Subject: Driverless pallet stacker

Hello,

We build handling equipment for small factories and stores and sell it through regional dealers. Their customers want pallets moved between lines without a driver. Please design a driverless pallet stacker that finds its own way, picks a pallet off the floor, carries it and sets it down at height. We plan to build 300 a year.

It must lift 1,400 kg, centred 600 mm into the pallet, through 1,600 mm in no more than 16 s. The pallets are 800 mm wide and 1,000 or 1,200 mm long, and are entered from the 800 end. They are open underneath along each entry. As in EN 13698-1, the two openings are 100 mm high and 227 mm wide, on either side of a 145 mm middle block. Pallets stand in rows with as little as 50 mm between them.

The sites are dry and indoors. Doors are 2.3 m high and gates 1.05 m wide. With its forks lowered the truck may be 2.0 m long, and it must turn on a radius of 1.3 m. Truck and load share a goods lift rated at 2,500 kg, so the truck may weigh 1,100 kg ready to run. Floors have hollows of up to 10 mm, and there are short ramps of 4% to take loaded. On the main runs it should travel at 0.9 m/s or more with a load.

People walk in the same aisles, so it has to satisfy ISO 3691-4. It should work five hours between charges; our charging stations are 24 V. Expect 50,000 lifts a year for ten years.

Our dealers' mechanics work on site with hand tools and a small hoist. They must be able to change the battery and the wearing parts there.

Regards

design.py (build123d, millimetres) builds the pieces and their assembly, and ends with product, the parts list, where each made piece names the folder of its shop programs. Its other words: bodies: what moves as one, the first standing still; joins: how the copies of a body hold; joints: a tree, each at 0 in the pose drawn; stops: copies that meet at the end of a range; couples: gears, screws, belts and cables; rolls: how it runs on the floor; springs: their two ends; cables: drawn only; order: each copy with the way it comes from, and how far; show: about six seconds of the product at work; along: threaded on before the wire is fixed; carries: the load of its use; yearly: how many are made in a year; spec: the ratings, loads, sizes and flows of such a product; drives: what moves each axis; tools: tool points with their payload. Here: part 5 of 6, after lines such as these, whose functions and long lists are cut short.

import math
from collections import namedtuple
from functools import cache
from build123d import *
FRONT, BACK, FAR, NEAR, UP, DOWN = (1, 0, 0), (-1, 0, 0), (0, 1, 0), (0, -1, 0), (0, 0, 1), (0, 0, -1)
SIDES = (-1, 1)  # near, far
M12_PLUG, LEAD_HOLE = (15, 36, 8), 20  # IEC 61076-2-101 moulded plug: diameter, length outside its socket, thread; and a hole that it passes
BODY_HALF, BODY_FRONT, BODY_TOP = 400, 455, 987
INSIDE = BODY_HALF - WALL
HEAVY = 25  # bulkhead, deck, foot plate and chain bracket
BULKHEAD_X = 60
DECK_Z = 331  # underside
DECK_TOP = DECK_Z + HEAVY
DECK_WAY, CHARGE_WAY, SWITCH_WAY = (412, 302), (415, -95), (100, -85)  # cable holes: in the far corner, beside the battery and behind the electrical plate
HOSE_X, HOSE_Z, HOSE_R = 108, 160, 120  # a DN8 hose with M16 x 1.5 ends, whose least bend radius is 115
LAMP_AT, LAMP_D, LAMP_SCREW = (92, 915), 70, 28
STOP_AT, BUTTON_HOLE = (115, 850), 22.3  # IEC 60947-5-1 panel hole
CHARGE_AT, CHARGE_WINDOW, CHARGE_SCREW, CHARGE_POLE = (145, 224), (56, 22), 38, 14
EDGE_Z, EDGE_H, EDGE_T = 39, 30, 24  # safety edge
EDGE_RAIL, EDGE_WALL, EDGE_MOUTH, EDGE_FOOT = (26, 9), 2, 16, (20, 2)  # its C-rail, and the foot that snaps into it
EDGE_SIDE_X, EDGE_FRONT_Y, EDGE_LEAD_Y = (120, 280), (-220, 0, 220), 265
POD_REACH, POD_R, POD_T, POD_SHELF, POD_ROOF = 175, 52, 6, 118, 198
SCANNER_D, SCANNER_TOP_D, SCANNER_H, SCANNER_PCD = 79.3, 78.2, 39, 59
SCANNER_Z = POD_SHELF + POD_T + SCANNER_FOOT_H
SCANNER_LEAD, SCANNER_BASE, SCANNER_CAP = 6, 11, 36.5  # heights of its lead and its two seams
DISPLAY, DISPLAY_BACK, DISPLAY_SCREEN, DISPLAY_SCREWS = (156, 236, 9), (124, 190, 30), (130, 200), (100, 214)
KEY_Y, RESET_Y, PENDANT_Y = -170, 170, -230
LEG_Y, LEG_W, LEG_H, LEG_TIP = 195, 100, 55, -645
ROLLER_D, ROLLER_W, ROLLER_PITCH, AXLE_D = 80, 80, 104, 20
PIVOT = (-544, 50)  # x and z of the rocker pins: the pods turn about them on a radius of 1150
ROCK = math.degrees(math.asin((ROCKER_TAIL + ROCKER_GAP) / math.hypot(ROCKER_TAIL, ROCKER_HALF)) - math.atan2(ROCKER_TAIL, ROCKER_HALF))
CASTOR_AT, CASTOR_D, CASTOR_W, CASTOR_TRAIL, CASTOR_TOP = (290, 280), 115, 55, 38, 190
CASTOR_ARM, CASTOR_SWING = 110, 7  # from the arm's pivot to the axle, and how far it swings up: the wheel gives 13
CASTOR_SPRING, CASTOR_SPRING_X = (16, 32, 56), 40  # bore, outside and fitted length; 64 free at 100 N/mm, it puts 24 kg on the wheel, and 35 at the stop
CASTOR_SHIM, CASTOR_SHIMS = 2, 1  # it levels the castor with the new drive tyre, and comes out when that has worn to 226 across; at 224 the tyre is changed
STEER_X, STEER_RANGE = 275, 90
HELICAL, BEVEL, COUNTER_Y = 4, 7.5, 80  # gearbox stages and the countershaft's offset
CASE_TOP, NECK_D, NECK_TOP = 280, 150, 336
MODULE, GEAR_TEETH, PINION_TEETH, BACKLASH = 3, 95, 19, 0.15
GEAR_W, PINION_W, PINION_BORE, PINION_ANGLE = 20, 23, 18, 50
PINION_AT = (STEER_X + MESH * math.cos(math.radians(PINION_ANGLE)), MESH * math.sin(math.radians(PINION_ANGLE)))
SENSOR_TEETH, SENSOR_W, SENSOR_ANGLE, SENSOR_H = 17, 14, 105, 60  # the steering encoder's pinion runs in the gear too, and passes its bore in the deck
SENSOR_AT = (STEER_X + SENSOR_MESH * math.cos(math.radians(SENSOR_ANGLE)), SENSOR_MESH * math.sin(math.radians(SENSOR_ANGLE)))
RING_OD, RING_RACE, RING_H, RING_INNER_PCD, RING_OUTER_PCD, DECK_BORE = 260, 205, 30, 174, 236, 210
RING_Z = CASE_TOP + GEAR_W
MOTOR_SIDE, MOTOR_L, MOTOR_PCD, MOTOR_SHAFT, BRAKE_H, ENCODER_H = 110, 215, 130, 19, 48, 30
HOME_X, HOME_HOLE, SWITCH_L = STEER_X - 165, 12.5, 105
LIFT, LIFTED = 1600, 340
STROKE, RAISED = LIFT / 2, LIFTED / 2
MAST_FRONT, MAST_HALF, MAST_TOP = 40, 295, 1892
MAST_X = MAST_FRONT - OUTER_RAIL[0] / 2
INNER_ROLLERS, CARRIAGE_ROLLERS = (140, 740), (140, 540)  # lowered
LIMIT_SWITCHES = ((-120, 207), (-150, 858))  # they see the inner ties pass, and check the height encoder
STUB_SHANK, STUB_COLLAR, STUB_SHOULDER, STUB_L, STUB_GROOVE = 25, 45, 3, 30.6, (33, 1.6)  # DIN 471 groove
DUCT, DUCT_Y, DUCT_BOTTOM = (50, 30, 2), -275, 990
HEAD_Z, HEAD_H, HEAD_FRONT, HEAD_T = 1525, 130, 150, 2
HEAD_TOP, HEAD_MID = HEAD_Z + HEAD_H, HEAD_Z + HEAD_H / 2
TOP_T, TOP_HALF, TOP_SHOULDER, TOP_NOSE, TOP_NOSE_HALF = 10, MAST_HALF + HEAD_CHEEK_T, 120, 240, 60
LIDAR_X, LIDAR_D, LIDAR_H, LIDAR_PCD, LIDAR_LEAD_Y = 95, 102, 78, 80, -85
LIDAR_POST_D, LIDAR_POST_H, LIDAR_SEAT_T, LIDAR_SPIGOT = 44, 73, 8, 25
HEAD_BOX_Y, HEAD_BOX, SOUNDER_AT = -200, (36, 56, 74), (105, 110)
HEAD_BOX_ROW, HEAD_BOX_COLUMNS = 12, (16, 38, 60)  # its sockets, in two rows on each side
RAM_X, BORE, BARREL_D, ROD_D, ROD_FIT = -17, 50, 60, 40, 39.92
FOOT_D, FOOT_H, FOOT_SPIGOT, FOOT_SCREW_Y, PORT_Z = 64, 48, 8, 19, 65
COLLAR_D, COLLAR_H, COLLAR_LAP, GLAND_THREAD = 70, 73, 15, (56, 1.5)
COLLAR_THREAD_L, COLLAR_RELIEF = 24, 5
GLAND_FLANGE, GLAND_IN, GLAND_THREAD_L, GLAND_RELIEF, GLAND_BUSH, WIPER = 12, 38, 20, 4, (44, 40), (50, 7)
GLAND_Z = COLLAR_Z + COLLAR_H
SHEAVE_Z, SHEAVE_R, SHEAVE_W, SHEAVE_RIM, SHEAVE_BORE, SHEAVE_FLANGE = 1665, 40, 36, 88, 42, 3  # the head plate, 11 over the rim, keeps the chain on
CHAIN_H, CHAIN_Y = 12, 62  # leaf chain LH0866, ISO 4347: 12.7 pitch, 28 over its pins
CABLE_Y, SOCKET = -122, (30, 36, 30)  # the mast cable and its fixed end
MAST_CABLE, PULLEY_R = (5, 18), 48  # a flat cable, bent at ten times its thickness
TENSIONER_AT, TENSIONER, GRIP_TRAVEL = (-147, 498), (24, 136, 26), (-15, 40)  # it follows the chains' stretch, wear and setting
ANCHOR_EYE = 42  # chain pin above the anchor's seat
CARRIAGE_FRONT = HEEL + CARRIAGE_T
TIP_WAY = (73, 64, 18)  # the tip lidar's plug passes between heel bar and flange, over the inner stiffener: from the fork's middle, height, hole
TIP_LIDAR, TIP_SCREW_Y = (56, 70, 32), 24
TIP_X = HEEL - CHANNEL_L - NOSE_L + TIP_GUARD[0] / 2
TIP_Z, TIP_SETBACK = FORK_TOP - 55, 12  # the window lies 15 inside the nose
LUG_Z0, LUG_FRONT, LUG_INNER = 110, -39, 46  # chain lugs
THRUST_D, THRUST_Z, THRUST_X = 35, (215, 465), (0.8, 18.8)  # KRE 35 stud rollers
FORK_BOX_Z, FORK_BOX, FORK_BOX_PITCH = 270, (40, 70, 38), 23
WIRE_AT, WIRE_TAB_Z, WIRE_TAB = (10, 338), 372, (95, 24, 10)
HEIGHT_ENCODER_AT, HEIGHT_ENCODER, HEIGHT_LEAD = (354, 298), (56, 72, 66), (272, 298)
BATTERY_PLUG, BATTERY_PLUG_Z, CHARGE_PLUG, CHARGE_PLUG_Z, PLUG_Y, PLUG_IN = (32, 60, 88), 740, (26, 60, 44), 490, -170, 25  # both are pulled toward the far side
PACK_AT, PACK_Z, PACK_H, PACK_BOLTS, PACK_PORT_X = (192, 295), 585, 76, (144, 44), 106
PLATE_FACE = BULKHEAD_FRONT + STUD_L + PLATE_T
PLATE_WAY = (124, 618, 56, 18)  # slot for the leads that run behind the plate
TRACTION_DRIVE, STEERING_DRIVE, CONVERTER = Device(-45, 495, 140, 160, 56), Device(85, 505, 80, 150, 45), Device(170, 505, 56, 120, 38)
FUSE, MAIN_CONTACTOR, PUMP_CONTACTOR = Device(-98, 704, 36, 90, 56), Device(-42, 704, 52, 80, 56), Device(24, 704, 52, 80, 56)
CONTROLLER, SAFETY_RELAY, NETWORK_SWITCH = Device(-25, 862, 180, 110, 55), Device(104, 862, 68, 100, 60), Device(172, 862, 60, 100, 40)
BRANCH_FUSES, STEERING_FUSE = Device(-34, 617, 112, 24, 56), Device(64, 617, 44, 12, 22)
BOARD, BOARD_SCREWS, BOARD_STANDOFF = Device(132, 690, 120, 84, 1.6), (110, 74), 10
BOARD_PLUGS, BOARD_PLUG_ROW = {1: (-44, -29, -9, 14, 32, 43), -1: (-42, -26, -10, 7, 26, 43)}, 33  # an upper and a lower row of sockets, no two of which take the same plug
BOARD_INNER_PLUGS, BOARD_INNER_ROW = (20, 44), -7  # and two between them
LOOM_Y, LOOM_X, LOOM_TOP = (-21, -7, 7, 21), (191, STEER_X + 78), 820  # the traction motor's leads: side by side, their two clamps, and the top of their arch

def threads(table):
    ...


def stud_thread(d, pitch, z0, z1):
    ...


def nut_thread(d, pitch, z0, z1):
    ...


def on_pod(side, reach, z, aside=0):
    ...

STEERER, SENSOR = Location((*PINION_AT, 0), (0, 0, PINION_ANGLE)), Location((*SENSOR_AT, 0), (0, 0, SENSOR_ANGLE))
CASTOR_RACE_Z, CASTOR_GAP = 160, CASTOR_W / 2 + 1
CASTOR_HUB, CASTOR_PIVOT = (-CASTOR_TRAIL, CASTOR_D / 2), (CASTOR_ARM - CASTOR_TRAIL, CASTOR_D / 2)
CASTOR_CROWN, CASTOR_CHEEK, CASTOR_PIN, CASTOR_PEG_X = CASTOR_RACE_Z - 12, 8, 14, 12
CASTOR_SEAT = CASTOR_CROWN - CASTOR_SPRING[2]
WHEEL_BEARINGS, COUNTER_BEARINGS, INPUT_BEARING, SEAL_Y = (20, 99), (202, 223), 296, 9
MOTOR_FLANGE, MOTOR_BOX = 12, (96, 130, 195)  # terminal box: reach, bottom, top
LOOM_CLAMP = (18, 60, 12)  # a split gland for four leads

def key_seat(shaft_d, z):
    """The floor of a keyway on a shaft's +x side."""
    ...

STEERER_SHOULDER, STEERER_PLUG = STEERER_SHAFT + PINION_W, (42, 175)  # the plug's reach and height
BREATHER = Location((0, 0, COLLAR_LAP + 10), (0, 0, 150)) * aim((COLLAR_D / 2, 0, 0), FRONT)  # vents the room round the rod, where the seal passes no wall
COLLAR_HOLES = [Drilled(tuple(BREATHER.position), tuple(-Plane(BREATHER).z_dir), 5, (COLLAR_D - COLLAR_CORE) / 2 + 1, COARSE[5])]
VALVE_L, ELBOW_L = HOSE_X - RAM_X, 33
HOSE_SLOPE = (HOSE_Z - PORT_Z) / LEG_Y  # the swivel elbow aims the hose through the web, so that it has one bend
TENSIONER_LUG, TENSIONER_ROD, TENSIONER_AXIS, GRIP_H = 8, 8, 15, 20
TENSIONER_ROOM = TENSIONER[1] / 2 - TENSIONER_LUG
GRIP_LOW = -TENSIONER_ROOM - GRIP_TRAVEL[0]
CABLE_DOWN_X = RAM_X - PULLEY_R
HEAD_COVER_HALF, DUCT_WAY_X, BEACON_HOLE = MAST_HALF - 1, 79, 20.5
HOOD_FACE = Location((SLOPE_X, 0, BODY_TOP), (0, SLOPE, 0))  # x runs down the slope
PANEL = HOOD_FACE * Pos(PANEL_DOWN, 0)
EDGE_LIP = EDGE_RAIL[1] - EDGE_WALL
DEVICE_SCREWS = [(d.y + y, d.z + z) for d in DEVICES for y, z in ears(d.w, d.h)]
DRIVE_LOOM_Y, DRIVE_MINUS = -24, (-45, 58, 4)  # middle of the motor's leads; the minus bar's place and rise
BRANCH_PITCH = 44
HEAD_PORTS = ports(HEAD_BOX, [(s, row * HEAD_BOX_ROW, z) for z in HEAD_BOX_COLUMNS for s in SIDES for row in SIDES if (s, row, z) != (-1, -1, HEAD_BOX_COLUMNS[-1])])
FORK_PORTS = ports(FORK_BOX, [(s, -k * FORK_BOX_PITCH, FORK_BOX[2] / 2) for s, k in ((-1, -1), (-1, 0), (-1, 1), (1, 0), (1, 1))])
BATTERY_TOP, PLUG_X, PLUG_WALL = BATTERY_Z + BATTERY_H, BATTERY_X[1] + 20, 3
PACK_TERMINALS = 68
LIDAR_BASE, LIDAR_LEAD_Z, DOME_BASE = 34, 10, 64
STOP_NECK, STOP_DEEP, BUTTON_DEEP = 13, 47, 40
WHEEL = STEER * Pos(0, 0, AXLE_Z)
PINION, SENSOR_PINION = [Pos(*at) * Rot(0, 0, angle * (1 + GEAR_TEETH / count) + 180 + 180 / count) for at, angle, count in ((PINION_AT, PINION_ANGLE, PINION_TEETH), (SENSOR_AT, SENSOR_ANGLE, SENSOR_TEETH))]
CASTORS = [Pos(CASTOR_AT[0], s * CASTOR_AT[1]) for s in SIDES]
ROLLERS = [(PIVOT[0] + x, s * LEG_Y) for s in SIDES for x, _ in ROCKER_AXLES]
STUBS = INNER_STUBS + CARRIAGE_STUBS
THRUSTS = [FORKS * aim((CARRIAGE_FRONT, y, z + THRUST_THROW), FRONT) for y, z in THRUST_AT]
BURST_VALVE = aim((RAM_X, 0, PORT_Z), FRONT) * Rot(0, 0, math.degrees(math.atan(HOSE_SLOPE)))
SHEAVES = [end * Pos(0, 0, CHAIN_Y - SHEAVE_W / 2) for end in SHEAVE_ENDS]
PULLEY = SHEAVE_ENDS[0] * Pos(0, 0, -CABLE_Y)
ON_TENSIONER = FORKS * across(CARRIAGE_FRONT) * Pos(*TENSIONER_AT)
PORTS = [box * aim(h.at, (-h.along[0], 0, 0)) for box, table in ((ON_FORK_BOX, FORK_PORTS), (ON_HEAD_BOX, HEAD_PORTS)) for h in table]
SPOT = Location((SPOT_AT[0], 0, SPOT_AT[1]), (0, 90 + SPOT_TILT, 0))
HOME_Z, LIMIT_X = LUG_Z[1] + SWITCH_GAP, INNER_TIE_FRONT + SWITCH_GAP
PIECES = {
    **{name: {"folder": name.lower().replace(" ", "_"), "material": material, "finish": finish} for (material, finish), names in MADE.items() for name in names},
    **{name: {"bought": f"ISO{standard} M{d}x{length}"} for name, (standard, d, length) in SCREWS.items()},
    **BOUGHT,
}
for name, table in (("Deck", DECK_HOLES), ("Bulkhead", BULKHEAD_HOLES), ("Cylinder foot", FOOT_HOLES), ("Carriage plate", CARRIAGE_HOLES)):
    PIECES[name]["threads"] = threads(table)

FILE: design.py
PIECES["Cylinder gland"]["threads"] = stud_thread(*GLAND_THREAD, -GLAND_RELIEF, -GLAND_THREAD_L)
PIECES["Cylinder collar"]["threads"] = nut_thread(*GLAND_THREAD, COLLAR_H, COLLAR_H - COLLAR_THREAD_L) + threads(COLLAR_HOLES)


def each(last, *names, first=1):
    """The copies of those pieces, from the first to the last."""
    return [f"{name}-{k}" for name in names for k in range(first, last + 1)]


def nth(k, *names):
    return each(k, *names, first=k)


def share(k, count, *names):
    """The kth lot of so many copies."""
    return each(k * count, *names, first=(k - 1) * count + 1)


def point(place):
    return [round(v, 3) for v in place.position]


def axis_of(place):
    return [round(v, 6) for v in Plane(place).z_dir]


PAIR, FOUR, EIGHT = (1, 2), range(1, 5), range(1, 9)
ON_STUB = ("Roller stub", "Guide shim", "Guide roller inner", "Guide circlip")
BODIES = {
    "chassis": ["Bulkhead-1"],
    "drive unit": [
        *nth(1, "Gear case", "Input bearing", "Hub seal", "Steering gear", "Slewing inner ring", "Traction stator", "Traction brake", "Traction encoder"),
        *each(2, "Countershaft taper bearing", "Wheel taper bearing"), *each(8, "Inner ring screw"), *each(4, "Motor screw"),
    ],
    "drive wheel": [*nth(1, "Wheel shaft", "Wheel centre", "Wheel tyre"), *each(5, "Wheel bolt")],
    "countershaft": ["Countershaft-1"],
    "traction rotor": nth(1, "Traction rotor", "Key", "Input pinion"),
    "steering pinion": [*nth(1, "Steering output", "Steering pinion", "Pinion washer", "Pinion screw"), "Key-2"],
    "encoder pinion": ["Encoder pinion-1"],
    "inner mast": [
        *each(2, "Inner rail", "Inner tie", "Stop screw", "Crosshead screw", "Sheave spacer", "Sheave shim", "Sheave circlip"), *each(4, "Head plate screw", "Sheave bearing inner", *ON_STUB),
        *share(3, 4, "Guide shim"),
        *nth(1, "Inner head plate", "Piston", "Piston seal", "Guide band", "Rod end seal", "Piston screw", "Piston rod", "Stop tube", "Tube spring pin", "Crosshead", "Rod spring pin", "Sheave pin", "Pulley circlip"),
    ],
    "carriage": [
        *nth(1, "Carriage plate", "Wire tab", "Pallet lidar", "Pallet switch", "Carriage box", "Tensioner case", "Tensioner spring", "Pallet", "Upper carton"), *share(2, 4, *ON_STUB), *share(4, 4, "Guide shim"),
        *each(2, "Fork", "Fork nose", "Tensioner screw", "Tip guard", "Chain lug", "Tip lidar", "Pallet switch screw", "Carriage box screw", "Lower carton"), *share(2, 2, "Chain anchor", "Anchor lock nut", "Anchor nut"),
        *each(4, "Fork stiffener", "Heel bar", "Heel gusset", "Roller block", "Thrust stud", "Thrust washer", "Thrust nut", "Tip lidar screw", "Pallet lidar screw"), *each(len(FORK_PORTS), "Sensor plug"),
    ],
    **{f"castor fork {k}": nth(k, "Castor fork", "Castor spring") for k in PAIR},
    **{f"castor arm {k}": nth(k, "Castor arm") for k in PAIR},
    **{f"castor wheel {k}": nth(k, "Castor wheel") for k in PAIR},
    **{f"rocker {k}": share(k, 2, "Rocker", "Rocker bush", "Roller axle") + share(k, 4, "Axle spring pin", "Roller bearing inner", "Roller shim") for k in PAIR},
    **{f"load roller {k}": nth(k, "Load roller") + share(k, 2, "Roller bearing outer") for k in FOUR},
    **{f"sheave {k}": nth(k, "Sheave") + share(k, 2, "Sheave bearing outer") for k in PAIR},
    "cable pulley": ["Cable pulley-1"],
    "cable grip": ["Tensioner grip-1"],
    **{f"guide roller {k}": nth(k, "Guide roller") for k in EIGHT},
    **{f"thrust roller {k}": nth(k, "Thrust roller") for k in FOUR},
}


def joined(how, one, others):
    return [[other, one, how] for other in others]


def paired(how, count, one, other):
    return [[f"{one}-{k}", f"{other}-{k}", how] for k in range(1, count + 1)]


SIDE_PLATES = nth(1, "Near side plate", "Far side plate")
HEAD_CHEEKS = nth(1, "Near head cheek", "Far head cheek")

# Welds are MAG fillets; those of the band, the fork noses and the cylinder's foot are butt seams, welded through. None lies where the mast tie sits on the legs.
# The leg cheeks are welded in the legs' bevels, ground flush, and across their ends. The inner ties are welded through from the front; their roots are sealed and ground clear of the rollers.
# At each heel the fork is welded through to the plate first, and its root sealed from inside; then the heel bars and the gussets' feet, through as well. The heel's toes are ground smooth.
# The deck is welded in finished, in short runs by turns, none within 80 of the ring's seat: its seam to the bulkhead stops 120 on each side of the middle.
JOINS = [
    *joined("weld", "Bulkhead-1", [*SIDE_PLATES, "Deck-1", "Foot plate-1", *each(2, "Web", "Leg"), *each(4, "Plate stud")]),
    *joined("weld", "Band-1", [*SIDE_PLATES, *each(2, "Pod shelf", "Pod roof")]),
    *joined("weld", "Deck-1", [*SIDE_PLATES, *each(2, "Web", "Castor post")]),
    *[[f"Bow seat-{k}", SIDE_PLATES[k - 1], "weld"] for k in PAIR],
    *[j for k in PAIR for j in joined("weld", f"Leg-{k}", ["Foot plate-1", f"Web-{k}", f"Fork rest-{k}", *share(k, 2, "Leg cheek")])],
    *paired("weld", 2, "Castor pad", "Castor post"),
    *[j for k in PAIR for j in joined("weld", f"Outer rail-{k}", ["Mast tie-1", f"Mast lug-{k}", f"Guard strip-{k}", "Head tie-1", HEAD_CHEEKS[k - 1]])],
    ["Cable duct-1", "Outer rail-1", "weld"],
    *[j for k in PAIR for j in joined("weld", f"Inner rail-{k}", each(2, "Inner tie") + share(k, 2, "Roller stub"))],
    *joined("weld", "Carriage plate-1", [*each(2, "Fork", "Chain lug"), *each(4, "Fork stiffener", "Heel bar", "Heel gusset", "Roller block"), "Wire tab-1"]),
    *[j for k in PAIR for j in joined("weld", f"Fork-{k}", [f"Fork nose-{k}", *share(k, 2, "Fork stiffener", "Heel bar", "Heel gusset")])],
    *paired("weld", 2, "Tip guard", "Fork nose"),
    *[[f"Roller stub-{4 + k}", f"Roller block-{k}", "weld"] for k in FOUR],
    *joined("weld", "Cylinder barrel-1", nth(1, "Cylinder foot", "Cylinder collar")),
    *paired("press", 4, "Rocker bush", "Rocker"),
    *[j for k in FOUR for j in joined("press", f"Roller axle-{k}", share(k, 2, "Axle spring pin"))],
    *paired("press", 2, "Pivot spring pin", "Pivot pin"),
    *[j for k in FOUR for j in joined("press", f"Load roller-{k}", share(k, 2, "Roller bearing outer"))],
    *joined("press", "Cylinder gland-1", nth(1, "Gland bush", "Rod wiper")),
    *joined("press", "Crosshead-1", nth(1, "Rod spring pin", "Sheave pin")),
    *[j for k in PAIR for j in joined("press", f"Sheave-{k}", share(k, 2, "Sheave bearing outer"))],
    *joined("press", "Battery-1", nth(1, "Battery plug", "Charging plug")),  # the sprung contacts grip, and a hand pulls them
    *joined("press", "Head cover-1", each(8, "Cover nut")),
    ["Safety edge-1", "Edge rail-1", "snap"],
    ["Wheel tyre-1", "Wheel centre-1", "glue"],  # its maker casts it onto the primed rim
    ["Post spring pin-1", "Lidar post-1", "press"],
    ["Tube spring pin-1", "Piston rod-1", "press"],
    *joined("snap", "Piston-1", nth(1, "Guide band", "Piston seal")),  # stretched over the lands into their grooves
    *[["Pallet-1", fork, "rests"] for fork in each(2, "Fork")],
    *joined("rests", "Pallet-1", each(2, "Lower carton")), *[["Upper carton-1", box, "rests"] for box in each(2, "Lower carton")],
]


def hinge(name, on, at, axis, moves=None, **more):
    return {"name": name, "type": "hinge", "on": on, "moves": moves or name, "at": list(at), "axis": list(axis), **more}


def slide(name, moves, at, span, on="chassis", **more):
    return {"name": name, "type": "slide", "on": on, "moves": moves, "at": list(at), "axis": list(UP), "range": list(span), **more}


def on_rod(y):
    return point(ON_TENSIONER * Pos(0, y, TENSIONER_AXIS))


JOINTS = [
    hinge("steering", "chassis", (STEER_X, 0, RING_Z + RING_H / 2), UP, "drive unit", range=[-STEER_RANGE, STEER_RANGE]),
    hinge("traction", "drive unit", point(WHEEL), FAR, "drive wheel"),
    slide("lift", "carriage", (MAST_X, 0, LIFTED + sum(CARRIAGE_ROLLERS) / 2), (-LIFTED, LIFT - LIFTED)),
    slide("mast", "inner mast", (RAM_X, 0, GLAND_Z), (-RAISED, STROKE - RAISED)),
    hinge("countershaft", "drive unit", (STEER_X, COUNTER_Y, COUNTER_BEARINGS[1]), UP),
    hinge("traction rotor", "drive unit", (STEER_X, 0, NECK_TOP + MOTOR_L / 2), UP),
    hinge("steering pinion", "chassis", (*PINION_AT, DECK_Z), UP),
    hinge("encoder pinion", "chassis", (*SENSOR_AT, DECK_Z), UP),
    *[hinge(f"castor fork {k}", "chassis", point(at * Pos(0, 0, CASTOR_RACE_Z)), UP) for k, at in enumerate(CASTORS, 1)],
    *[hinge(f"castor arm {k}", f"castor fork {k}", point(at * Pos(CASTOR_PIVOT[0], 0, CASTOR_PIVOT[1])), FAR, range=[0, CASTOR_SWING]) for k, at in enumerate(CASTORS, 1)],
    *[hinge(f"castor wheel {k}", f"castor arm {k}", point(at * Pos(-CASTOR_TRAIL, 0, CASTOR_D / 2)), FAR) for k, at in enumerate(CASTORS, 1)],
    *[hinge(f"rocker {k}", "chassis", (PIVOT[0], s * LEG_Y, PIVOT[1]), FAR, range=[-ROCK, ROCK], holds_by="load") for k, s in enumerate(SIDES, 1)],  # the floor sets them
    *[hinge(f"load roller {k}", f"rocker {(k + 1) // 2}", (x, y, ROLLER_D / 2), FAR) for k, (x, y) in enumerate(ROLLERS, 1)],
    *[hinge(f"sheave {k}", "inner mast", point(at * Pos(0, 0, SHEAVE_W / 2)), FAR) for k, at in enumerate(SHEAVES, 1)],
    hinge("cable pulley", "inner mast", point(PULLEY), FAR),
    slide("cable grip", "cable grip", on_rod(GRIP_LOW + GRIP_H / 2), GRIP_TRAVEL, "carriage", holds_by="load"),  # the mast cable holds it against its spring
    *[hinge(f"guide roller {k}", "inner mast" if k <= 4 else "carriage", point(at * Pos(0, 0, STUB_L / 2)), FAR) for k, at in enumerate(STUBS, 1)],
    *[hinge(f"thrust roller {k}", "carriage", point(at * Pos(0, 0, sum(THRUST_X) / 2)), FRONT) for k, at in enumerate(THRUSTS, 1)],
]
STOPS = [
    {"joint": "lift", "at": -LIFTED, "between": ["Fork-1", "Fork rest-1"]},
    {"joint": "mast", "at": -RAISED, "between": ["Piston-1", "Cylinder foot-1"]},
    {"joint": "mast", "at": STROKE - RAISED, "between": ["Stop tube-1", "Cylinder gland-1"]},
    *[{"joint": f"rocker {k}", "at": s * ROCK, "between": [f"Rocker-{2 * k}", f"Leg-{k}"]} for k in PAIR for s in SIDES],
    *[{"joint": f"castor arm {k}", "at": at, "between": nth(k, "Castor arm", "Castor fork")} for k in PAIR for at in (0, CASTOR_SWING)],
    *[{"joint": "cable grip", "at": at, "between": nth(1, "Tensioner grip", "Tensioner case")} for at in GRIP_TRAVEL],
]
SPRINGS = [
    *[
        {"copy": f"Castor spring-{k}", "from": [f"castor fork {k}", point(at * Pos(CASTOR_SPRING_X, 0, CASTOR_CROWN))], "to": [f"castor arm {k}", point(at * Pos(CASTOR_SPRING_X, 0, CASTOR_SEAT))]}
        for k, at in enumerate(CASTORS, 1)
    ],
    {"copy": "Tensioner spring-1", "from": ["carriage", on_rod(TENSIONER_ROOM)], "to": ["cable grip", on_rod(GRIP_LOW + GRIP_H)]},
]
COUPLES = [
    {"follows": "lift", "drive": "mast", "ratio": LIFT / STROKE, "cable": True},  # the leaf chains: the forks go twice as far as the rod, and stop with it
    {"follows": "steering pinion", "drive": "steering", "ratio": -GEAR_TEETH / PINION_TEETH, "between": ["Steering pinion-1", "Steering gear-1"]},
    {"follows": "encoder pinion", "drive": "steering", "ratio": -GEAR_TEETH / SENSOR_TEETH, "between": ["Encoder pinion-1", "Steering gear-1"]},
    {"follows": "countershaft", "drive": "traction", "ratio": BEVEL, "between": ["Countershaft-1", "Wheel shaft-1"], "unit": True},
    {"follows": "traction rotor", "drive": "countershaft", "ratio": -HELICAL, "between": ["Input pinion-1", "Countershaft-1"], "unit": True},
]
PAYLOAD, LOAD_CENTRE = 1400, 600
# Steering: 0.64 N m through 50:1 and 5:1. Traction: 5.7 N m through 30:1. Cylinder: 190 bar on the bore, 200 at the relief valve. Each less its friction.
DRIVES = [
    {"joint": "steering", "by": nth(1, "Steering motor", "Steering output"), "rated": 140, "peak": 280, "speed": 60},
    {"joint": "traction", "by": nth(1, "Traction stator", "Traction rotor"), "rated": 160, "peak": 400, "speed": 498, "brake": True},
    {"joint": "mast", "by": nth(1, "Cylinder barrel", "Piston rod"), "rated": 34000, "peak": 35600, "speed": 58, "brake": True},
]


def put(copies, way=None, travel=300):
    copies = [copies] if isinstance(copies, str) else list(copies)
    return {"put": copies, **({"from": list(way), "travel": travel} if way else {})}


def moved(copies, *path):
    return {"put": [copies] if isinstance(copies, str) else list(copies), "path": [list(p) for p in path]}


def group(name, *steps):
    return {"group": name, "steps": list(steps)}


def outward(k):
    """The way out of the near (1) or the far side (2)."""
    return (0, SIDES[k - 1], 0)


def by(way, length):
    return [round(length * v, 3) for v in way]


def guide_roller(k, way):
    return [put(f"Guide shim-{k}", way, 60), put(nth(k, "Guide roller inner", "Guide roller"), way, 60), put(f"Guide shim-{k + 8}", way, 60), put(f"Guide circlip-{k}", way, 60)]


def rocker_steps(k):
    steps = [put(f"Rocker-{2 * k}"), put(f"Rocker bush-{2 * k}", NEAR, 30)]
    for r in (2 * k - 1, 2 * k):
        steps += [
            group(f"roller {r}", put(f"Load roller-{r}"), *[put(nth(2 * r - 2 + s, "Roller bearing outer", "Roller bearing inner"), outward(s), 40) for s in PAIR]),
            put(f"Roller axle-{r}", FAR, 120), put(f"Roller shim-{2 * r - 1}", FAR, 120), put(f"@roller {r}", FAR, 120), put(f"Roller shim-{2 * r}", FAR, 120),
        ]
    return [*steps, put(f"Rocker-{2 * k - 1}", FAR, 40), put(f"Rocker bush-{2 * k - 1}", FAR, 40), put(share(k, 4, "Axle spring pin"), DOWN, 60)]


def plugged(first, last):
    """Each plug comes from the front, and is screwed into its socket."""
    return [moved(f"Sensor plug-{k}", by(axis_of(PORTS[k - 1]), M12_PLUG[2] + 2), by(FRONT, 200)) for k in range(first, last + 1)]


DIAGONALS = [(math.sqrt(0.5), s * math.sqrt(0.5), 0) for s in SIDES]
HOOD_OUT = axis_of(HOOD_FACE)
HOOD_IN = by(HOOD_OUT, -1)
# Each frame is welded and coated before anything is fitted to it. Chains, hose and cables go in before the head cover, mast guard, hood and front cover, and have no steps
ORDER = [
    put("Bulkhead-1"),
    *[step for k in PAIR for step in (group(f"leg {k}", put(f"Leg-{k}"), put(f"Leg cheek-{2 * k - 1}", NEAR, 40), put(f"Leg cheek-{2 * k}", FAR, 40), put(f"Fork rest-{k}", UP, 40)), put(f"@leg {k}", BACK, 200))],
    put("Foot plate-1", DOWN, 60), put(each(2, "Web"), FRONT, 200), put(each(4, "Plate stud"), FRONT, 200),
    group("deck", put("Deck-1"), put(each(2, "Castor post"), DOWN, 60), put(each(2, "Castor pad"), DOWN, 60)), put("@deck", FRONT, 400),
    *[put(SIDE_PLATES[k - 1], outward(k), 60) for k in PAIR], put(each(2, "Bow seat"), FRONT, 200), put("Band-1", FRONT, 200),
    *[put(nth(k, "Pod shelf", "Pod roof"), DIAGONALS[k - 1], 100) for k in PAIR],

    *[step for k in PAIR for step in (group(f"rocker {k}", *rocker_steps(k)), put(f"@rocker {k}", DOWN, 150), put(f"Pivot pin-{k}", outward(k), 200))],
    put(each(2, "Pivot spring pin"), UP, 100),
    put(each(2, "Stop post"), DOWN, 350), put(each(2, "Stop post screw"), DOWN, 350),
    *[step for k in PAIR for step in (
        group(f"castor {k}", put(nth(k, "Castor head", "Castor fork", "Castor arm", "Castor spring", "Castor wheel")), *[put(shim, UP, 30) for shim in share(k, CASTOR_SHIMS, "Castor shim")]),
        put(f"@castor {k}", DOWN, 300),
    )],
    put(each(8, "Castor screw"), DOWN, 300),
    put("Height encoder-1", BACK, 200), put(each(2, "Height encoder screw"), BACK, 200),

    group(
        "outer mast", put("Outer rail-1"), put(nth(1, "Mast tie", "Mast lug", "Guard strip", "Head tie"), FRONT, 100), put("Outer rail-2", BACK, 150), put(nth(2, "Mast lug", "Guard strip"), FRONT, 100),
        put("Cable duct-1", FRONT, 100), *[put(HEAD_CHEEKS[k - 1], outward(k), 60) for k in PAIR],
    ),
    moved("@outer mast", by(BACK, 150), by(UP, 200)), put(each(8, "Mast screw"), BACK, 800),
    group(
        "inner mast", put("Inner rail-1"), put(each(2, "Inner tie"), FAR, 100), put("Inner rail-2", FAR, 100), *[put(share(k, 2, "Roller stub"), outward(k), 60) for k in PAIR],
        *[step for k in FOUR for step in guide_roller(k, outward((k + 1) // 2))],
    ),
    put("@inner mast", UP, 2000),
    group(
        "carriage", put("Carriage plate-1"),
        *[step for k in PAIR for step in (
            group(f"fork {k}", put(f"Fork-{k}"), put(share(k, 2, "Fork stiffener"), DOWN, 100), put(f"Fork nose-{k}", BACK, 100), put(f"Tip guard-{k}", DOWN, 100)),
            put(f"@fork {k}", BACK, 100), put(share(k, 2, "Heel bar"), DOWN, 100), put(share(k, 2, "Heel gusset"), BACK, 100),
        )],
        put([*each(4, "Roller block"), "Wire tab-1"], FRONT, 150), put(each(2, "Chain lug"), FRONT, 150), *[put(share(k + 2, 2, "Roller stub"), outward(k), 250) for k in PAIR],
        *[step for k in FOUR for step in guide_roller(4 + k, outward((k + 1) // 2))],
        *[put(nth(k, "Thrust stud", "Thrust roller"), FRONT, 150) for k in FOUR], put(each(4, "Thrust washer"), BACK, 100), put(each(4, "Thrust nut"), BACK, 100),
        put(each(2, "Tip lidar"), BACK, 150), put(each(4, "Tip lidar screw"), DOWN, 100),
        put(nth(1, "Pallet lidar", "Carriage box"), FRONT, 200), put(each(2, "Carriage box screw"), FRONT, 200), put(each(4, "Pallet lidar screw"), BACK, 1300),
        *plugged(1, len(FORK_PORTS)),
        put(nth(1, "Tensioner case", "Tensioner grip", "Tensioner spring"), FRONT, 200), put(each(2, "Tensioner screw"), FRONT, 200),
        put("Pallet switch-1", BACK, 1300), put(each(2, "Pallet switch screw"), BACK, 1300),
        *[step for k in (3, 4) for step in (group(f"anchor {k}", put(f"Chain anchor-{k}"), put(f"Anchor lock nut-{k}", DOWN, 80)), put(f"@anchor {k}", UP, 500))], put(share(2, 2, "Anchor nut"), DOWN, 150),
    ),
    put("@carriage", UP, 1800), *[moved(f"Stop screw-{k}", by(outward(3 - k), 100), by(BACK, 300)) for k in PAIR],
    group(
        "cylinder", put("Cylinder barrel-1"), put("Cylinder foot-1", DOWN, 60), put("Cylinder collar-1", UP, 60), put("Breather-1", axis_of(BREATHER), 40),
        group(
            "ram", put("Piston-1"), put("Guide band-1", UP, 60), put("Piston seal-1", DOWN, 60), put("Rod end seal-1", UP, 60),
            put("Piston rod-1", UP, 60), put("Piston screw-1", DOWN, 100), put("Stop tube-1", UP, 1600), put("Tube spring pin-1", FRONT, 80),
        ),
        put("@ram", UP, 1500),
        group("gland", put("Cylinder gland-1"), put("Gland bush-1", UP, 80), put("Rod wiper-1", UP, 40)), put("@gland", UP, 400),
    ),
    put("@cylinder", UP, 2000), put(each(2, "Foot screw"), DOWN, 100), *[moved(copy, by(FRONT, 120), by(DOWN, 200)) for copy in nth(1, "Port seal", "Burst valve")],
    group(
        "bracket", put("Anchor bracket-1"), put("Mast cable socket-1", UP, 60), put(each(2, "Cable socket screw"), UP, 60),
        *[step for k in PAIR for step in (group(f"anchor {k}", put(f"Chain anchor-{k}"), put(f"Anchor lock nut-{k}", DOWN, 80)), put(f"@anchor {k}", UP, 100))], put(each(2, "Anchor nut"), DOWN, 60),
    ),
    put("@bracket", UP, 500), put(each(4, "Bracket screw"), FRONT, 200),
    group(
        "crosshead", put("Crosshead-1"), put("Sheave pin-1", NEAR, 200),
        *[step for k in PAIR for step in (
            put(f"Sheave spacer-{k}", outward(k), 120),
            group(f"sheave {k}", put(f"Sheave-{k}"), *[put(nth(2 * k - n, "Sheave bearing outer", "Sheave bearing inner"), way, 60) for n, way in ((1, outward(3 - k)), (0, outward(k)))]),
            put(f"@sheave {k}", outward(k), 120), put(f"Sheave shim-{k}", outward(k), 80), put(f"Sheave circlip-{k}", outward(k), 80),
        )],
        put("Cable pulley-1", NEAR, 40), put("Pulley circlip-1", NEAR, 40),
    ),
    put("@crosshead", UP, 300), put("Rod spring pin-1", FRONT, 300), put("Inner head plate-1", UP, 100), put(each(4, "Head plate screw") + each(2, "Crosshead screw"), UP, 100),

    *[moved(f"{name}-2", by(FRONT, 120), by(DOWN, 300)) for name in ("Proximity switch", "Switch nut")],
    put("Proximity switch-1", UP, 700), put("Switch nut-1", UP, 700), moved("Switch nut-4", by(DOWN, 100), by(FRONT, 120), by(DOWN, 250)),
    group(
        "wheel unit",
        put([*nth(1, "Gear case", "Input pinion", "Countershaft", "Wheel shaft", "Input bearing", "Hub seal"), *each(2, "Countershaft taper bearing", "Wheel taper bearing")]),
        put(nth(1, "Wheel centre", "Wheel tyre"), NEAR, 200), put(each(5, "Wheel bolt"), NEAR, 200),
        put("Steering gear-1", UP, 100), put(nth(1, "Slewing inner ring", "Slewing outer ring"), UP, 100), put(each(8, "Inner ring screw"), UP, 100),
    ),
    moved("@wheel unit", by(DOWN, 100), by(FRONT, 21), by(DOWN, 350)), moved(each(8, "Outer ring screw"), by(UP, 100), by(FRONT, 400)),
    group("traction motor", put(nth(1, "Traction stator", "Traction rotor", "Traction brake", "Traction encoder")), put("Key-1", FRONT, 100)),
    moved("@traction motor", by(UP, 100), by(FRONT, 400)), moved(each(4, "Motor screw"), by(UP, 320), by(FRONT, 400)),
    group(
        "steering motor", put(nth(1, "Steering motor", "Steering output")), put("Key-2", axis_of(PINION * key_seat(PINION_BORE, 0)), 100),
    ),
    moved("@steering motor", by(UP, 100), by(FRONT, 300)), moved(each(4, "Steering motor screw"), by(UP, 240), by(FRONT, 300)),
    *[moved(copy, by(DOWN, 26), (20, 40, 0), by(DOWN, 300)) for copy in nth(1, "Steering pinion", "Pinion washer", "Pinion screw")],
    put(nth(1, "Steering encoder", "Encoder pinion"), UP, 750), put(each(4, "Steering encoder screw"), UP, 700),
    group(
        "electrics", put("Electrical plate-1"),
        put([*nth(1, "Traction drive", "Steering drive", "Converter", "Fuse holder", "Branch fuses", "Steering fuse", "Controller", "Safety relay", "Network switch"), *each(2, "Contactor"), *each(4, "Board standoff")], FRONT, 100),
        put(each(len(DEVICE_SCREWS), "Device screw"), FRONT, 100), put("IO board-1", FRONT, 100), put(each(4, "Board screw"), FRONT, 100),
    ),
    moved("@electrics", by(FRONT, 10), by(UP, 520), by(FRONT, 500)), moved(each(4, "Plate screw"), by(FRONT, 80), by(UP, 620)),
    put("Proximity switch-3", FRONT, 500), put("Switch nut-3", FRONT, 500),
    put("Power pack-1", FRONT, 500), put(each(4, "Pack screw"), FRONT, 500),
    *[step for k in PAIR for step in (put(nth(k, "Stop button", "Stop mushroom"), outward(k), 100), moved(f"Panel nut-{k}", by(outward(3 - k), 43), by(UP, 200)))],
    put("Battery-1", FRONT, 500), put(each(2, "Battery screw"), FRONT, 500), put("Battery clamp-1", FRONT, 200), moved(each(2, "Clamp screw"), by(UP, 60), by(FRONT, 200)),
    moved(nth(1, "Battery plug", "Charging plug"), by(FAR, 40), by(FRONT, 200)), put("Cover bow-1", FRONT, 200), put(each(4, "Bow screw"), UP, 200),

    group("dome", put("Dome spacer-1"), put("Dome lidar-1", FRONT, 100), put(each(4, "Dome screw"), BACK, 100)), put("@dome", FRONT, 200), put(each(4, "Dome flange screw"), FRONT, 200),
    put("Head box-1", FRONT, 200), put(each(2, "Head box screw"), FRONT, 200),
    group("head roof", put("Head roof-1"), put("Grommet-1", UP, 30), *[put(nth(k, "Beacon base", "Beacon dome"), UP, 60) for k in PAIR], put(each(2, "Beacon nut"), DOWN, 30)),
    put("@head roof", FRONT, 300), put(each(4, "Head cover screw"), UP, 400),
    group("head floor", put("Head floor-1"), put("Grommet-2", DOWN, 30), put("Sounder-1", DOWN, 80), put("Panel nut-6", UP, 50)),
    put("@head floor", FRONT, 300), put(share(2, 4, "Head cover screw"), DOWN, 300),
    group(
        "top", put("Top plate-1"), group("lidar", put("Lidar post-1"), put("Post spring pin-1", DOWN, 40), put(nth(1, "Top lidar", "Top lidar window"), UP, 60), put(each(4, "Top lidar screw"), DOWN, 120)),
        put("@lidar", UP, 60), put("Post washer-1", DOWN, 40), put("Post screw-1", DOWN, 60),
        put("Spot yoke-1", DOWN, 60), put(each(2, "Yoke screw"), DOWN, 200), put(nth(1, "Spot lamp", "Spot lens"), DOWN, 150), *[put(f"Spot screw-{k}", outward(k), 350) for k in PAIR],
    ),
    put("@top", UP, 300), put(each(4, "Top plate screw"), UP, 200),
    put("Radio-1", NEAR, 200), put(each(2, "Radio screw"), NEAR, 200), *plugged(len(FORK_PORTS) + 1, len(PORTS)), put("Radio grommet-1", NEAR, 40),
    group("head cover", put("Head cover-1"), put(share(1, 4, "Cover nut"), DOWN, 30), put(share(2, 4, "Cover nut"), UP, 30)),
    put("@head cover", FRONT, 300), put(share(3, 4, "Head cover screw"), UP, 100), put(share(4, 4, "Head cover screw"), DOWN, 100),
    moved("Mast guard-1", by(FRONT, 28), by(DOWN, 3), by(FRONT, 500)), put(each(8, "Guard sleeve"), FRONT, 100), put(each(8, "Guard screw"), FRONT, 100),

    *[put(f"{name}-{k}", DIAGONALS[k - 1], 200) for k in PAIR for name in ("Scanner foot", "Low scanner")], put(each(8, "Scanner screw"), DOWN, 200),
    *[step for k in PAIR for step in (put(f"Side lamp-{k}", outward(k), 100), put(share(k, 2, "Side lamp screw"), outward(k), 100))],
    put("Charging block-1", NEAR, 100), put(each(2, "Charging block screw"), NEAR, 100),
    group(
        "hood", put("Hood-1"), put(nth(1, "Display", "Screen"), HOOD_OUT, 100), put(each(4, "Display screw"), HOOD_IN, 100),
        put(nth(1, "Key switch", "Reset button", "Pendant socket"), HOOD_OUT, 100), put(each(5, "Panel nut", first=3), HOOD_IN, 100),
    ),
    moved("@hood", by(UP, 40), by(FRONT, 600)), put(each(6, "Hood screw"), UP, 300),
    put("Front cover-1", FRONT, 300), put(each(4, "Cover sleeve"), FRONT, 100), put(each(4, "Cover screw"), FRONT, 100),
    put("Edge rail-1", FRONT, 600), *[put(share(k, 2, "Safety edge screw"), outward(k), 100) for k in PAIR], put(each(7, "Safety edge screw", first=5), FRONT, 100), put("Safety edge-1", FRONT, 600),
    put("Pallet-1", BACK, 1300), put(each(2, "Lower carton"), BACK, 1300), put("Upper carton-1", BACK, 1300),
]


# Cables, chains and the hose
_ = None  # this coordinate stays as it was
PLUG_DEEP = M12_PLUG[1] + HEAD_PORTS[0].depth  # from a plug's tail to its socket's floor
RED, DARK, GREY, YELLOW, DATA = "red plastic", "black rubber", "grey plastic", "yellow plastic", "#1f5a3a plastic"


def lead(d, finish, *stations, body="chassis", radius=0):
    """A cable along straight runs with rounded corners. A body's name among the stations carries those that follow it."""
    corners, owners = [], []
    for station in stations:
        if isinstance(station, str):
            body = station
            continue
        corners.append(Vector(*[was if v is None else v for v, was in zip(station, corners[-1] if corners else station)]))
        owners.append(body)
    ways = [(b - a).normalized() for a, b in zip(corners, corners[1:])]
    spans = [(b - a).length for a, b in zip(corners, corners[1:])]
    wants = [0, *[(radius or 4.5 * d) * math.tan(math.radians(a.get_angle(b)) / 2) for a, b in zip(ways, ways[1:])], 0]
    fits = [min(1, span / max(a + b, 1e-6)) for span, a, b in zip(spans, wants, wants[1:])]
    through = [(owners[0], corners[0], ways[0])]
    for k in range(1, len(ways)):
        back = wants[k] * min(fits[k - 1], fits[k])
        through += [(owners[k], corners[k] - ways[k - 1] * back, ways[k - 1]), (owners[k], corners[k] + ways[k] * back, ways[k])]
    through.append((owners[-1], corners[-1], ways[-1]))
    kept = [through[0], *[b for a, b in zip(through, through[1:]) if (b[1] - a[1]).length > 0.5]]
    return {"d": d, "finish": finish, "through": [[owner, [round(v, 2) for v in at], [round(v, 4) for v in way]] for owner, at, way in kept]}


def front_of(device, y=0, z=0, sunk=0):
    return (PLATE_FACE + device.d - sunk, device.y + y, device.z + z)


def top_of(device, x, y=0):
    return (x, device.y + y, device.z + device.h / 2)


def under(device, x, y=0):
    return (x, device.y + y, device.z - device.h / 2)


def beside(device, side, x, z):
    return (x, device.y + side * device.w / 2, z)


def plug(row, k, shift=0):
    """The kth socket in the I/O board's upper (1) or lower (-1) row."""
    return (PLATE_FACE + BOARD_STANDOFF + BOARD.d, BOARD.y + BOARD_PLUGS[row][k] + shift, BOARD.z + row * BOARD_PLUG_ROW)


def inner_plug(k):
    return (PLATE_FACE + BOARD_STANDOFF + BOARD.d, BOARD.y + BOARD_INNER_PLUGS[k], BOARD.z + BOARD_INNER_ROW)


def head_port(side, row, column):
    """Where a lead leaves its plug on the head box."""
    return (BULKHEAD_X + HEAD_BOX_COLUMNS[column], HEAD_BOX_Y + side * (HEAD_BOX[0] / 2 + M12_PLUG[1]), HEAD_MID + row * HEAD_BOX_ROW)


def fork_port(side, k):
    """Where a lead leaves its plug on top of (1) or under (-1) the carriage box."""
    return (CARRIAGE_FRONT + FORK_BOX[2] / 2, CABLE_Y + k * FORK_BOX_PITCH, FORK_BOX_Z + side * (FORK_BOX[0] / 2 + M12_PLUG[1]))


def head_socket(side, row, column):
    """A lead's way from its contacts in the head box out through its plug."""
    x, y, z = head_port(side, row, column)
    return [(x, y - side * PLUG_DEEP, z), (x, y, z)]


def fork_socket(side, k):
    """The same on the carriage box."""
    x, y, z = fork_port(side, k)
    return [(x, y, z - side * PLUG_DEEP), (x, y, z)]


def panel_end(y, shift=0, down=0):
    """The last two stations of a lead to a switch in the hood."""
    return [tuple(point(PANEL * Pos(down, y + shift, -BUTTON_DEEP - back))) for back in (42, 0)]


def scanner_end(side, aside):
    return [on_pod(side, reach, SCANNER_Z + SCANNER_LEAD, aside) for reach in (72, POD_REACH - SCANNER_D / 2 - 9)]


def over_sheave(d, finish, y, start, radius, *down):
    """Up from the head tie, over the crosshead and down to the carriage."""
    return lead(d, finish, (RAM_X + radius, y, start), "inner mast", (_, _, SHEAVE_Z + RAISED + radius), (RAM_X - radius, _, _), *down, radius=radius)


def arch(d, finish, y):
    """From the clamp on the traction drive to that on the motor. The 560 between them hang free, and share the steering's twist at 160 degrees a metre."""
    start = [LOOM_X[0], DRIVE_LOOM_Y + y, TRACTION_DRIVE.z + TRACTION_DRIVE.h / 2 + LOOM_CLAMP[2]]
    top, end = [sum(LOOM_X) / 2, DRIVE_LOOM_Y / 2 + y, LOOM_TOP], [LOOM_X[1], y, BOX_TOP + LOOM_CLAMP[2]]
    return {"d": d, "finish": finish, "through": [["chassis", start, list(UP)], ["chassis", top, list(FRONT)], ["drive unit", end, list(DOWN)]]}


def on_forks(d, finish, *stations):
    return lead(d, finish, *[(x, y, z and z + LIFTED) for x, y, z in stations], body="carriage")


def tip_end(side):
    way = side * (LEG_Y - TIP_WAY[0])
    return [(-26, way, 150), (_, _, TIP_WAY[1]), (-1010, _, _), (-1110, side * LEG_Y, TIP_Z + 20), (TIP_X + TIP_SETBACK + TIP_LIDAR[0] / 2, _, _)]


LINK_X = PLATE_FACE + MAIN_CONTACTOR.d - 6  # the links lie across the contactors' studs
PUMP_Y, BOX_TOP = PACK_AT[1] - PACK_TERMINALS, NECK_TOP + MOTOR_BOX[2]
MINUS_NEAR, MINUS_FAR = [front_of(TRACTION_DRIVE, DRIVE_MINUS[0] + s * 11, DRIVE_MINUS[1], -DRIVE_MINUS[2]) for s in SIDES]
SLACK_LOOP = [(x, _, LIFTED + z) for x, z in ((CABLE_DOWN_X, 442), (-8, 416), (-8, 372), (fork_port(1, 0)[0], 346), *[p[::2] for p in fork_socket(1, 0)[::-1]])]
SWITCH_END, BEHIND_CHAINS = LIMIT_X + SWITCH_L, CARRIAGE_FRONT + 4
STEERER_END = [tuple(point(STEERER * Pos(0, STEERER_PLUG[0] + out, DECK_TOP + STEERER_PLUG[1]))) for out in (55, 0)]
SPOT_END = [tuple(point(SPOT * Pos(0, 0, -34 - out))) for out in (46, 0)]

# Rails
# B+   battery, 24 V, through its plug, the 300 A fuse and the 400 A main contactor, on 70 mm2: 262 A with everything at work, 400 A for seconds. From there
#      through 125 A and 25 mm2 the traction drive (80 A, 200 A peak), through 30 A and 4 mm2 the steering drive (12 A, 30 A peak), through 200 A, the pump contactor and 35 mm2 the pump motor (170 A)
# 24 V battery, through the 10 A fuse and the key switch to the I/O board: controller, Ethernet switch, safety relay, display, radio, lamps, sounder, lowering valve, coils, switches, converter (7 A in all)
#      the CAN lead carries it on to the drives, which charge their capacitors from it before the main contactor closes
#      the safety relay passes it on to the low scanners and both safety encoders, the head trunk and the mast cable to the tip lidars: so all the relay's inputs are at 24 V
# 12 V converter, 8 A, back through the I/O board and the head trunk: top, dome and pallet lidars (2.9 A)
# Drivers and inputs
# traction motor: traction drive, three leads of 16 mm2; its brake and encoder: traction drive, the fourth lead of the arch
# steering motor and its encoder: steering drive, hybrid lead; home switch and both lift switches: I/O board, and over its copper the safety relay; battery's charge and warnings: CAN to the controller
# steering encoder and height encoder: safety relay, each on a lead of its own; the relay checks them against those three switches, and tells the controller their values on the watchdog's lead
# pump motor: pump contactor, whose coil and the lowering valve are switched by the I/O board and fed by the safety relay; side lamps: I/O board
# beacons, spot lamp, sounder and pallet switch: I/O board, head trunk and mast cable; data of the lidars, display and radio: Ethernet switch
# the safety relay reads the stop buttons, the edge (8k2 input), the OSSD pairs of both low scanners and both tip lidars, the controller's watchdog, the wheel's speed, the steering angle, the lift height and both contactors' mirror contacts
# it stops by two ways: it drops the main contactor, and it opens both drives' safe torque off, the brake's circuit and the feed of pump coil and lowering valve; a welded contact bars the reset
# it allows 1 m/s only body first, under 500 of lift and within 20 degrees of straight; 0.3 m/s forks first or steered further; and 0.15 m/s with 0.3 m/s2 above 500 of lift
# it alone picks the four lidars' fields, by select lines in their leads, from speed, direction, steering angle and height: 0.8 m long at 1 m/s, 0.25 at 0.3, and 0.1 for docking at 0.15
# a field that clears lets the truck go on after 2 s; the stop buttons, the edge, overspeed and faults want the reset button
# the controller drops its watchdog when the forks move unbidden; the drive does all ordinary braking
# the key's second contact holds the battery's own contactor, so all studs are dead with the key off; the charging contacts are dead until the battery finds a charger on them
CABLES = [
    *[over_sheave(CHAIN_H, "blackened steel", s * CHAIN_Y, HEAD_Z + HEAVY + ANCHOR_EYE + 10, SHEAVE_R, "carriage", (_, _, LIFTED + LUG_Z0 + HEAVY + ANCHOR_EYE + 10)) for s in SIDES],
    over_sheave(MAST_CABLE[0], DARK, CABLE_Y, HEAD_Z + HEAVY + SOCKET[2], PULLEY_R, "cable grip", *[(_, _, on_rod(GRIP_LOW + z)[2]) for z in (GRIP_H, 0)], "carriage", *SLACK_LOOP),
    lead(1, "stainless steel", (*WIRE_AT, HEIGHT_ENCODER_AT[1] + HEIGHT_ENCODER[1] / 2 + 12), "carriage", (_, _, LIFTED + WIRE_TAB_Z + WIRE_TAB[2])),
    lead(16, DARK, (PACK_PORT_X, PACK_AT[1], PACK_Z - 30), (HOSE_X, _, PORT_Z + HOSE_SLOPE * PACK_AT[1]), point(BURST_VALVE * Pos(ELBOW_L, 0, VALVE_L)), radius=HOSE_R),
    # Battery to the drives and the pump: 16 thick is 70 mm2, 12 is 35, 10 is 25 and 5 is 4
    lead(16, RED, (PLUG_X, PLUG_Y, FUSE.z + 28), (_, -108, _), front_of(FUSE, 0, 28), radius=50),
    lead(16, RED, (LINK_X, FUSE.y + 6, FUSE.z - 27), (_, MAIN_CONTACTOR.y - 20, MAIN_CONTACTOR.z - 23)),
    lead(16, RED, (LINK_X, MAIN_CONTACTOR.y + 13, MAIN_CONTACTOR.z - 28), (_, BRANCH_FUSES.y, BRANCH_FUSES.z + 6)),
    lead(10, RED, (LINK_X, BRANCH_FUSES.y - BRANCH_PITCH, BRANCH_FUSES.z - 6), (_, _, TRACTION_DRIVE.z + TRACTION_DRIVE.h / 2)),
    lead(12, RED, (LINK_X, BRANCH_FUSES.y + BRANCH_PITCH, BRANCH_FUSES.z + 6), (_, _, PUMP_CONTACTOR.z - 28)),
    lead(5, RED, beside(BRANCH_FUSES, 1, 133, BRANCH_FUSES.z), beside(STEERING_FUSE, -1, 133, STEERING_FUSE.z)),

    lead(5, RED, front_of(STEERING_FUSE, 2), (158, _, _), top_of(STEERING_DRIVE, 158, -19)),
    lead(12, RED, front_of(PUMP_CONTACTOR, 14, -22), (224, _, _), (_, 120, 724), (_, PUMP_Y, _)),
    lead(16, DARK, (PLUG_X, PLUG_Y, 710), (_, -108, _), (260, _, _), (240, *MINUS_NEAR[1:]), MINUS_NEAR, radius=50),
    lead(12, DARK, MINUS_FAR, (218, _, _), (224, -50, 650), (_, 110, _), (_, 175, 698), (_, PUMP_Y, _)),
    lead(5, DARK, beside(TRACTION_DRIVE, 1, 150, 500), beside(STEERING_DRIVE, -1, 150, 500)),
    lead(10, RED, (CHARGE_AT[0] + CHARGE_POLE, 4 - INSIDE, CHARGE_AT[1]), (_, -350, _), (370, _, _), (412, -280, 236), (_, CHARGE_WAY[1] + 6, _), (_, _, CHARGE_PLUG_Z + 10), (_, PLUG_Y, _)),
    lead(10, DARK, (CHARGE_AT[0] - CHARGE_POLE, 4 - INSIDE, CHARGE_AT[1]), (_, -337, _), (360, _, 240), (412, -270, 254), (_, CHARGE_WAY[1] - 6, _), (_, _, CHARGE_PLUG_Z - 10), (_, PLUG_Y, _)),
    # Motors
    *[arch(9, "orange plastic", y) for y in LOOM_Y[:3]],
    arch(7, DATA, LOOM_Y[3]),
    lead(4, DARK, (STEER_X + 50.5, 19, 575), (STEER_X + 64, _, _), (_, _, BOX_TOP), body="drive unit"),
    lead(4, DATA, (STEER_X + 22, -19, 612), (STEER_X + 64, _, _), (_, _, BOX_TOP), body="drive unit"),
    lead(8, "orange plastic", front_of(STEERING_DRIVE, -20, 20, 6), (196, _, _), (225, 170, 534), *STEERER_END),
    # Control supply and CAN
    lead(4, RED, top_of(FUSE, 152), (_, _, 772), (192, -112, _), (_, _, 845), *panel_end(KEY_Y, -5)),
    lead(4, RED, plug(1, 0, 2), (209, _, _), (_, 90, 868), (_, -120, _), *panel_end(KEY_Y, 5)),
    lead(4, RED, (PLUG_X, PLUG_Y, 772), (_, -124, _), (280, _, _), (235, _, 835), *panel_end(KEY_Y, -2, 6)),
    lead(5, GREY, (PLUG_X, PLUG_Y, 758), (_, -122, _), (250, _, _), (215, -100, 822), front_of(CONTROLLER, -75, -40)),
    lead(4, DARK, top_of(STEERING_DRIVE, 146, -7), (_, _, 628), (_, 61, 652), (_, _, 723), (_, 87, _), plug(1, 0, -3)),
    lead(5, GREY, plug(1, 1), (154, _, _), (_, _, 770), (_, 40, _), under(CONTROLLER, 154, 65)),
    lead(7, GREY, plug(1, 2), (168, _, _), under(SAFETY_RELAY, 168, 20)),
    lead(6, GREY, plug(-1, 4), (152, _, _), top_of(CONVERTER, 152, -12)),
    lead(4, RED, inner_plug(0), (156, _, _), (_, _, 760), (152, _, 790), under(NETWORK_SWITCH, 152, -5)),
    lead(4, RED, inner_plug(1), (170, _, _), (_, _, 760), (245, 135, 860), (_, _, 922), (_, DISPLAY_BACK[1] / 2, _)),
    lead(5, GREY, under(CONTROLLER, 132, -49), (_, _, 643), (_, -105, _), top_of(TRACTION_DRIVE, 132, -60)),
    lead(5, GREY, beside(TRACTION_DRIVE, 1, 135, 460), beside(STEERING_DRIVE, -1, 135, 460)),
    lead(5, GREY, beside(CONTROLLER, -1, 163, 840), (_, -200, _), *panel_end(PENDANT_Y)),
    # Stop circuit: buttons, reset, edge and watchdog
    lead(4, YELLOW, front_of(SAFETY_RELAY, -25, 42, 6), (190, _, _), (_, 40, 880), (_, -130, _), (150, -260, STOP_AT[1]), (STOP_AT[0], -300, _), (_, STOP_DEEP - BODY_HALF, _)),
    lead(4, YELLOW, front_of(SAFETY_RELAY, 25, 42, 6), (193, _, _), (_, 220, _), (130, 280, 880), (STOP_AT[0], 320, STOP_AT[1]), (_, BODY_HALF - STOP_DEEP, _)),
    lead(4, YELLOW, front_of(SAFETY_RELAY, -5, 42, 6), (212, _, _), (_, 118, 862), *panel_end(RESET_Y)),
    lead(4, YELLOW, front_of(SAFETY_RELAY, 25, -42, 6), (191, _, _), (_, 180, 815), (250, 205, 786), (402, 296, _), (_, _, 200), (415, EDGE_LEAD_Y, 100), (_, _, EDGE_Z), (BODY_FRONT + EDGE_LIP - EDGE_FOOT[1], _, _)),
    lead(4, YELLOW, top_of(CONTROLLER, 160, 75), (_, _, 936), (_, SAFETY_RELAY.y - 16, _), top_of(SAFETY_RELAY, 160, -16)),
    # Stop circuit: the main contactor's coil and mirror contact, the pump contactor's mirror contact; safe torque off, brake and speed
    lead(5, YELLOW, under(SAFETY_RELAY, 136, -26), (_, _, 790), (_, MAIN_CONTACTOR.y, _), top_of(MAIN_CONTACTOR, 136)),
    lead(4, YELLOW, under(SAFETY_RELAY, 132, -14), (_, _, 772), (_, PUMP_CONTACTOR.y, _), top_of(PUMP_CONTACTOR, 132)),
    lead(6, YELLOW, front_of(SAFETY_RELAY, -25, -42, 6), (195, _, _), (_, 58, 770), (_, _, 600), (_, 50, 515), (_, 0, _), front_of(TRACTION_DRIVE, 45, 20, 6)),
    lead(4, YELLOW, front_of(SAFETY_RELAY, -5, -42, 6), (188, _, _), (_, 105, 760), (_, _, 525), front_of(STEERING_DRIVE, 20, 20, 6)),
    # Stop circuit: lift height and steering angle
    lead(6, YELLOW, front_of(SAFETY_RELAY, 5, -42, 6), (214, _, _), (_, 112, 770), (_, _, 610), (206, _, 580), (_, 128, 540), (_, _, 480), (165, 135, 400), (140, 222, _), (104, HEIGHT_LEAD[0], 372), (_, _, HEIGHT_LEAD[1]), (47, _, _), (_, HEIGHT_ENCODER_AT[0] - HEIGHT_ENCODER[0] / 2, _)),
    lead(6, YELLOW, front_of(SAFETY_RELAY, 15, -42, 6), (244, _, _), (_, 135, 700), (_, _, 520), (*SENSOR_AT, 470), (_, _, DECK_TOP + SENSOR_H + 12)),
    # Stop circuit: the low scanners' supply, field select and OSSD pairs; those of the tip lidars, by the head box
    lead(5, YELLOW, under(SAFETY_RELAY, 172, 30), (_, _, 785), (250, 165, 760), (330, 215, 580), (DECK_WAY[0] - 6, DECK_WAY[1] + 6, 550), (_, _, 230), *scanner_end(1, 3.2)),
    lead(5, YELLOW, under(SAFETY_RELAY, 174, 8), (_, _, 780), (254, 150, 742), (330, 205, 572), (DECK_WAY[0] + 2, DECK_WAY[1] - 10, 545), (_, _, 296), (436, 230, _), (_, -230, _), (DECK_WAY[0] + 8, -312, _), (_, _, 230), *scanner_end(-1, 3.2)),
    lead(6, YELLOW, top_of(SAFETY_RELAY, 171, 10), (_, _, 952), (_, -110, _), (130, DUCT_Y + 3, 941), (DUCT_WAY_X - 5, _, _), (_, _, 1530), (head_port(-1, -1, 0)[0], _, head_port(-1, -1, 0)[2]), *head_socket(-1, -1, 0)[::-1], radius=18),
    # Outputs and switches of the I/O board
    lead(4, DARK, plug(-1, 0), (158, _, _), (_, 68, 700), beside(PUMP_CONTACTOR, 1, 158, 700)),
    lead(5, DARK, plug(-1, 5), (200, _, _), (290, 200, PACK_Z + PACK_H / 2), (_, PACK_AT[1] - 47, _)),
    lead(4, DARK, plug(1, 4), (144, _, _), (_, _, 783), (_, -123, _), (_, _, LAMP_AT[1]), (110, -330, _), (LAMP_AT[0], -365, _), (_, -BODY_HALF, _)),
    lead(4, DARK, plug(1, 5), (146, _, _), (_, 215, 760), (_, _, LAMP_AT[1]), (100, 330, _), (LAMP_AT[0], 365, _), (_, BODY_HALF, _)),
    lead(4, GREY, plug(-1, 1), (152, _, _), (_, _, PLATE_WAY[1]), (100, _, _), (_, _, 570), (_, 0, 440), (HOME_X, _, 400), (_, _, HOME_Z + SWITCH_L)),
    lead(4, GREY, plug(-1, 2), (152, _, _), (_, _, PLATE_WAY[1]), (93, _, _), (_, _, 560), (_, SWITCH_WAY[1], 430), (*SWITCH_WAY, 375), (_, _, 315), (_, -155, 290), (_, _, LIMIT_SWITCHES[0][1]), (162, _, _), (_, LIMIT_SWITCHES[0][0], _), (SWITCH_END, _, _)),
    lead(4, GREY, plug(-1, 3), (152, _, _), (_, _, PLATE_WAY[1]), (100, _, _), (_, _, 680), (_, -136, 892), (165, _, _), (_, *LIMIT_SWITCHES[1]), (SWITCH_END, _, _)),
    # Ethernet, and the two trunks up the duct
    lead(6, DATA, top_of(NETWORK_SWITCH, 145), (_, _, 945), (_, 40, _), top_of(CONTROLLER, 145, 65)),
    lead(6, DATA, front_of(NETWORK_SWITCH, -14, 10, 6), (188, _, _), (214, 135, 938), (_, DISPLAY_BACK[1] / 2, _)),
    lead(6, DATA, front_of(NETWORK_SWITCH, -14, -30, 6), (200, _, _), (260, 190, 800), (*DECK_WAY, _), (_, _, 230), *scanner_end(1, -2.7)),
    lead(6, DATA, front_of(NETWORK_SWITCH, -14, -10, 6), (215, _, _), (270, 185, 815), (DECK_WAY[0] + 8, DECK_WAY[1] - 6, _), (_, _, 305), (436, 230, _), (_, -230, _), (DECK_WAY[0], -318, _), (_, _, 230), *scanner_end(-1, -2.7)),  # under the deck, out of the battery's way
    lead(6, DATA, front_of(NETWORK_SWITCH, -14, 30, 6), (185, _, _), (_, 130, 918), (_, -110, _), (150, DUCT_Y + 3, 962), (DUCT_WAY_X + 4, _, _), (_, _, 1528), (head_port(-1, -1, 1)[0], _, head_port(-1, -1, 1)[2]), *head_socket(-1, -1, 1)[::-1], radius=18),
    lead(8, GREY, plug(1, 3), (200, _, _), (_, _, 755), (_, 60, 870), (_, 20, 895), (_, -110, _), (160, DUCT_Y - 6, 950), (head_port(-1, 1, 0)[0], _, _), (_, _, head_port(-1, 1, 0)[2]), *head_socket(-1, 1, 0)[::-1]),
    # In the head
    lead(6, DATA, *head_socket(1, 1, 0), (_, -134, _), (LIDAR_X - 5, LIDAR_LEAD_Y, _), (_, _, 1925), (LIDAR_X, _, MAST_TOP + TOP_T + LIDAR_POST_H + LIDAR_LEAD_Z), (_, -LIDAR_D / 2 - 8, _)),
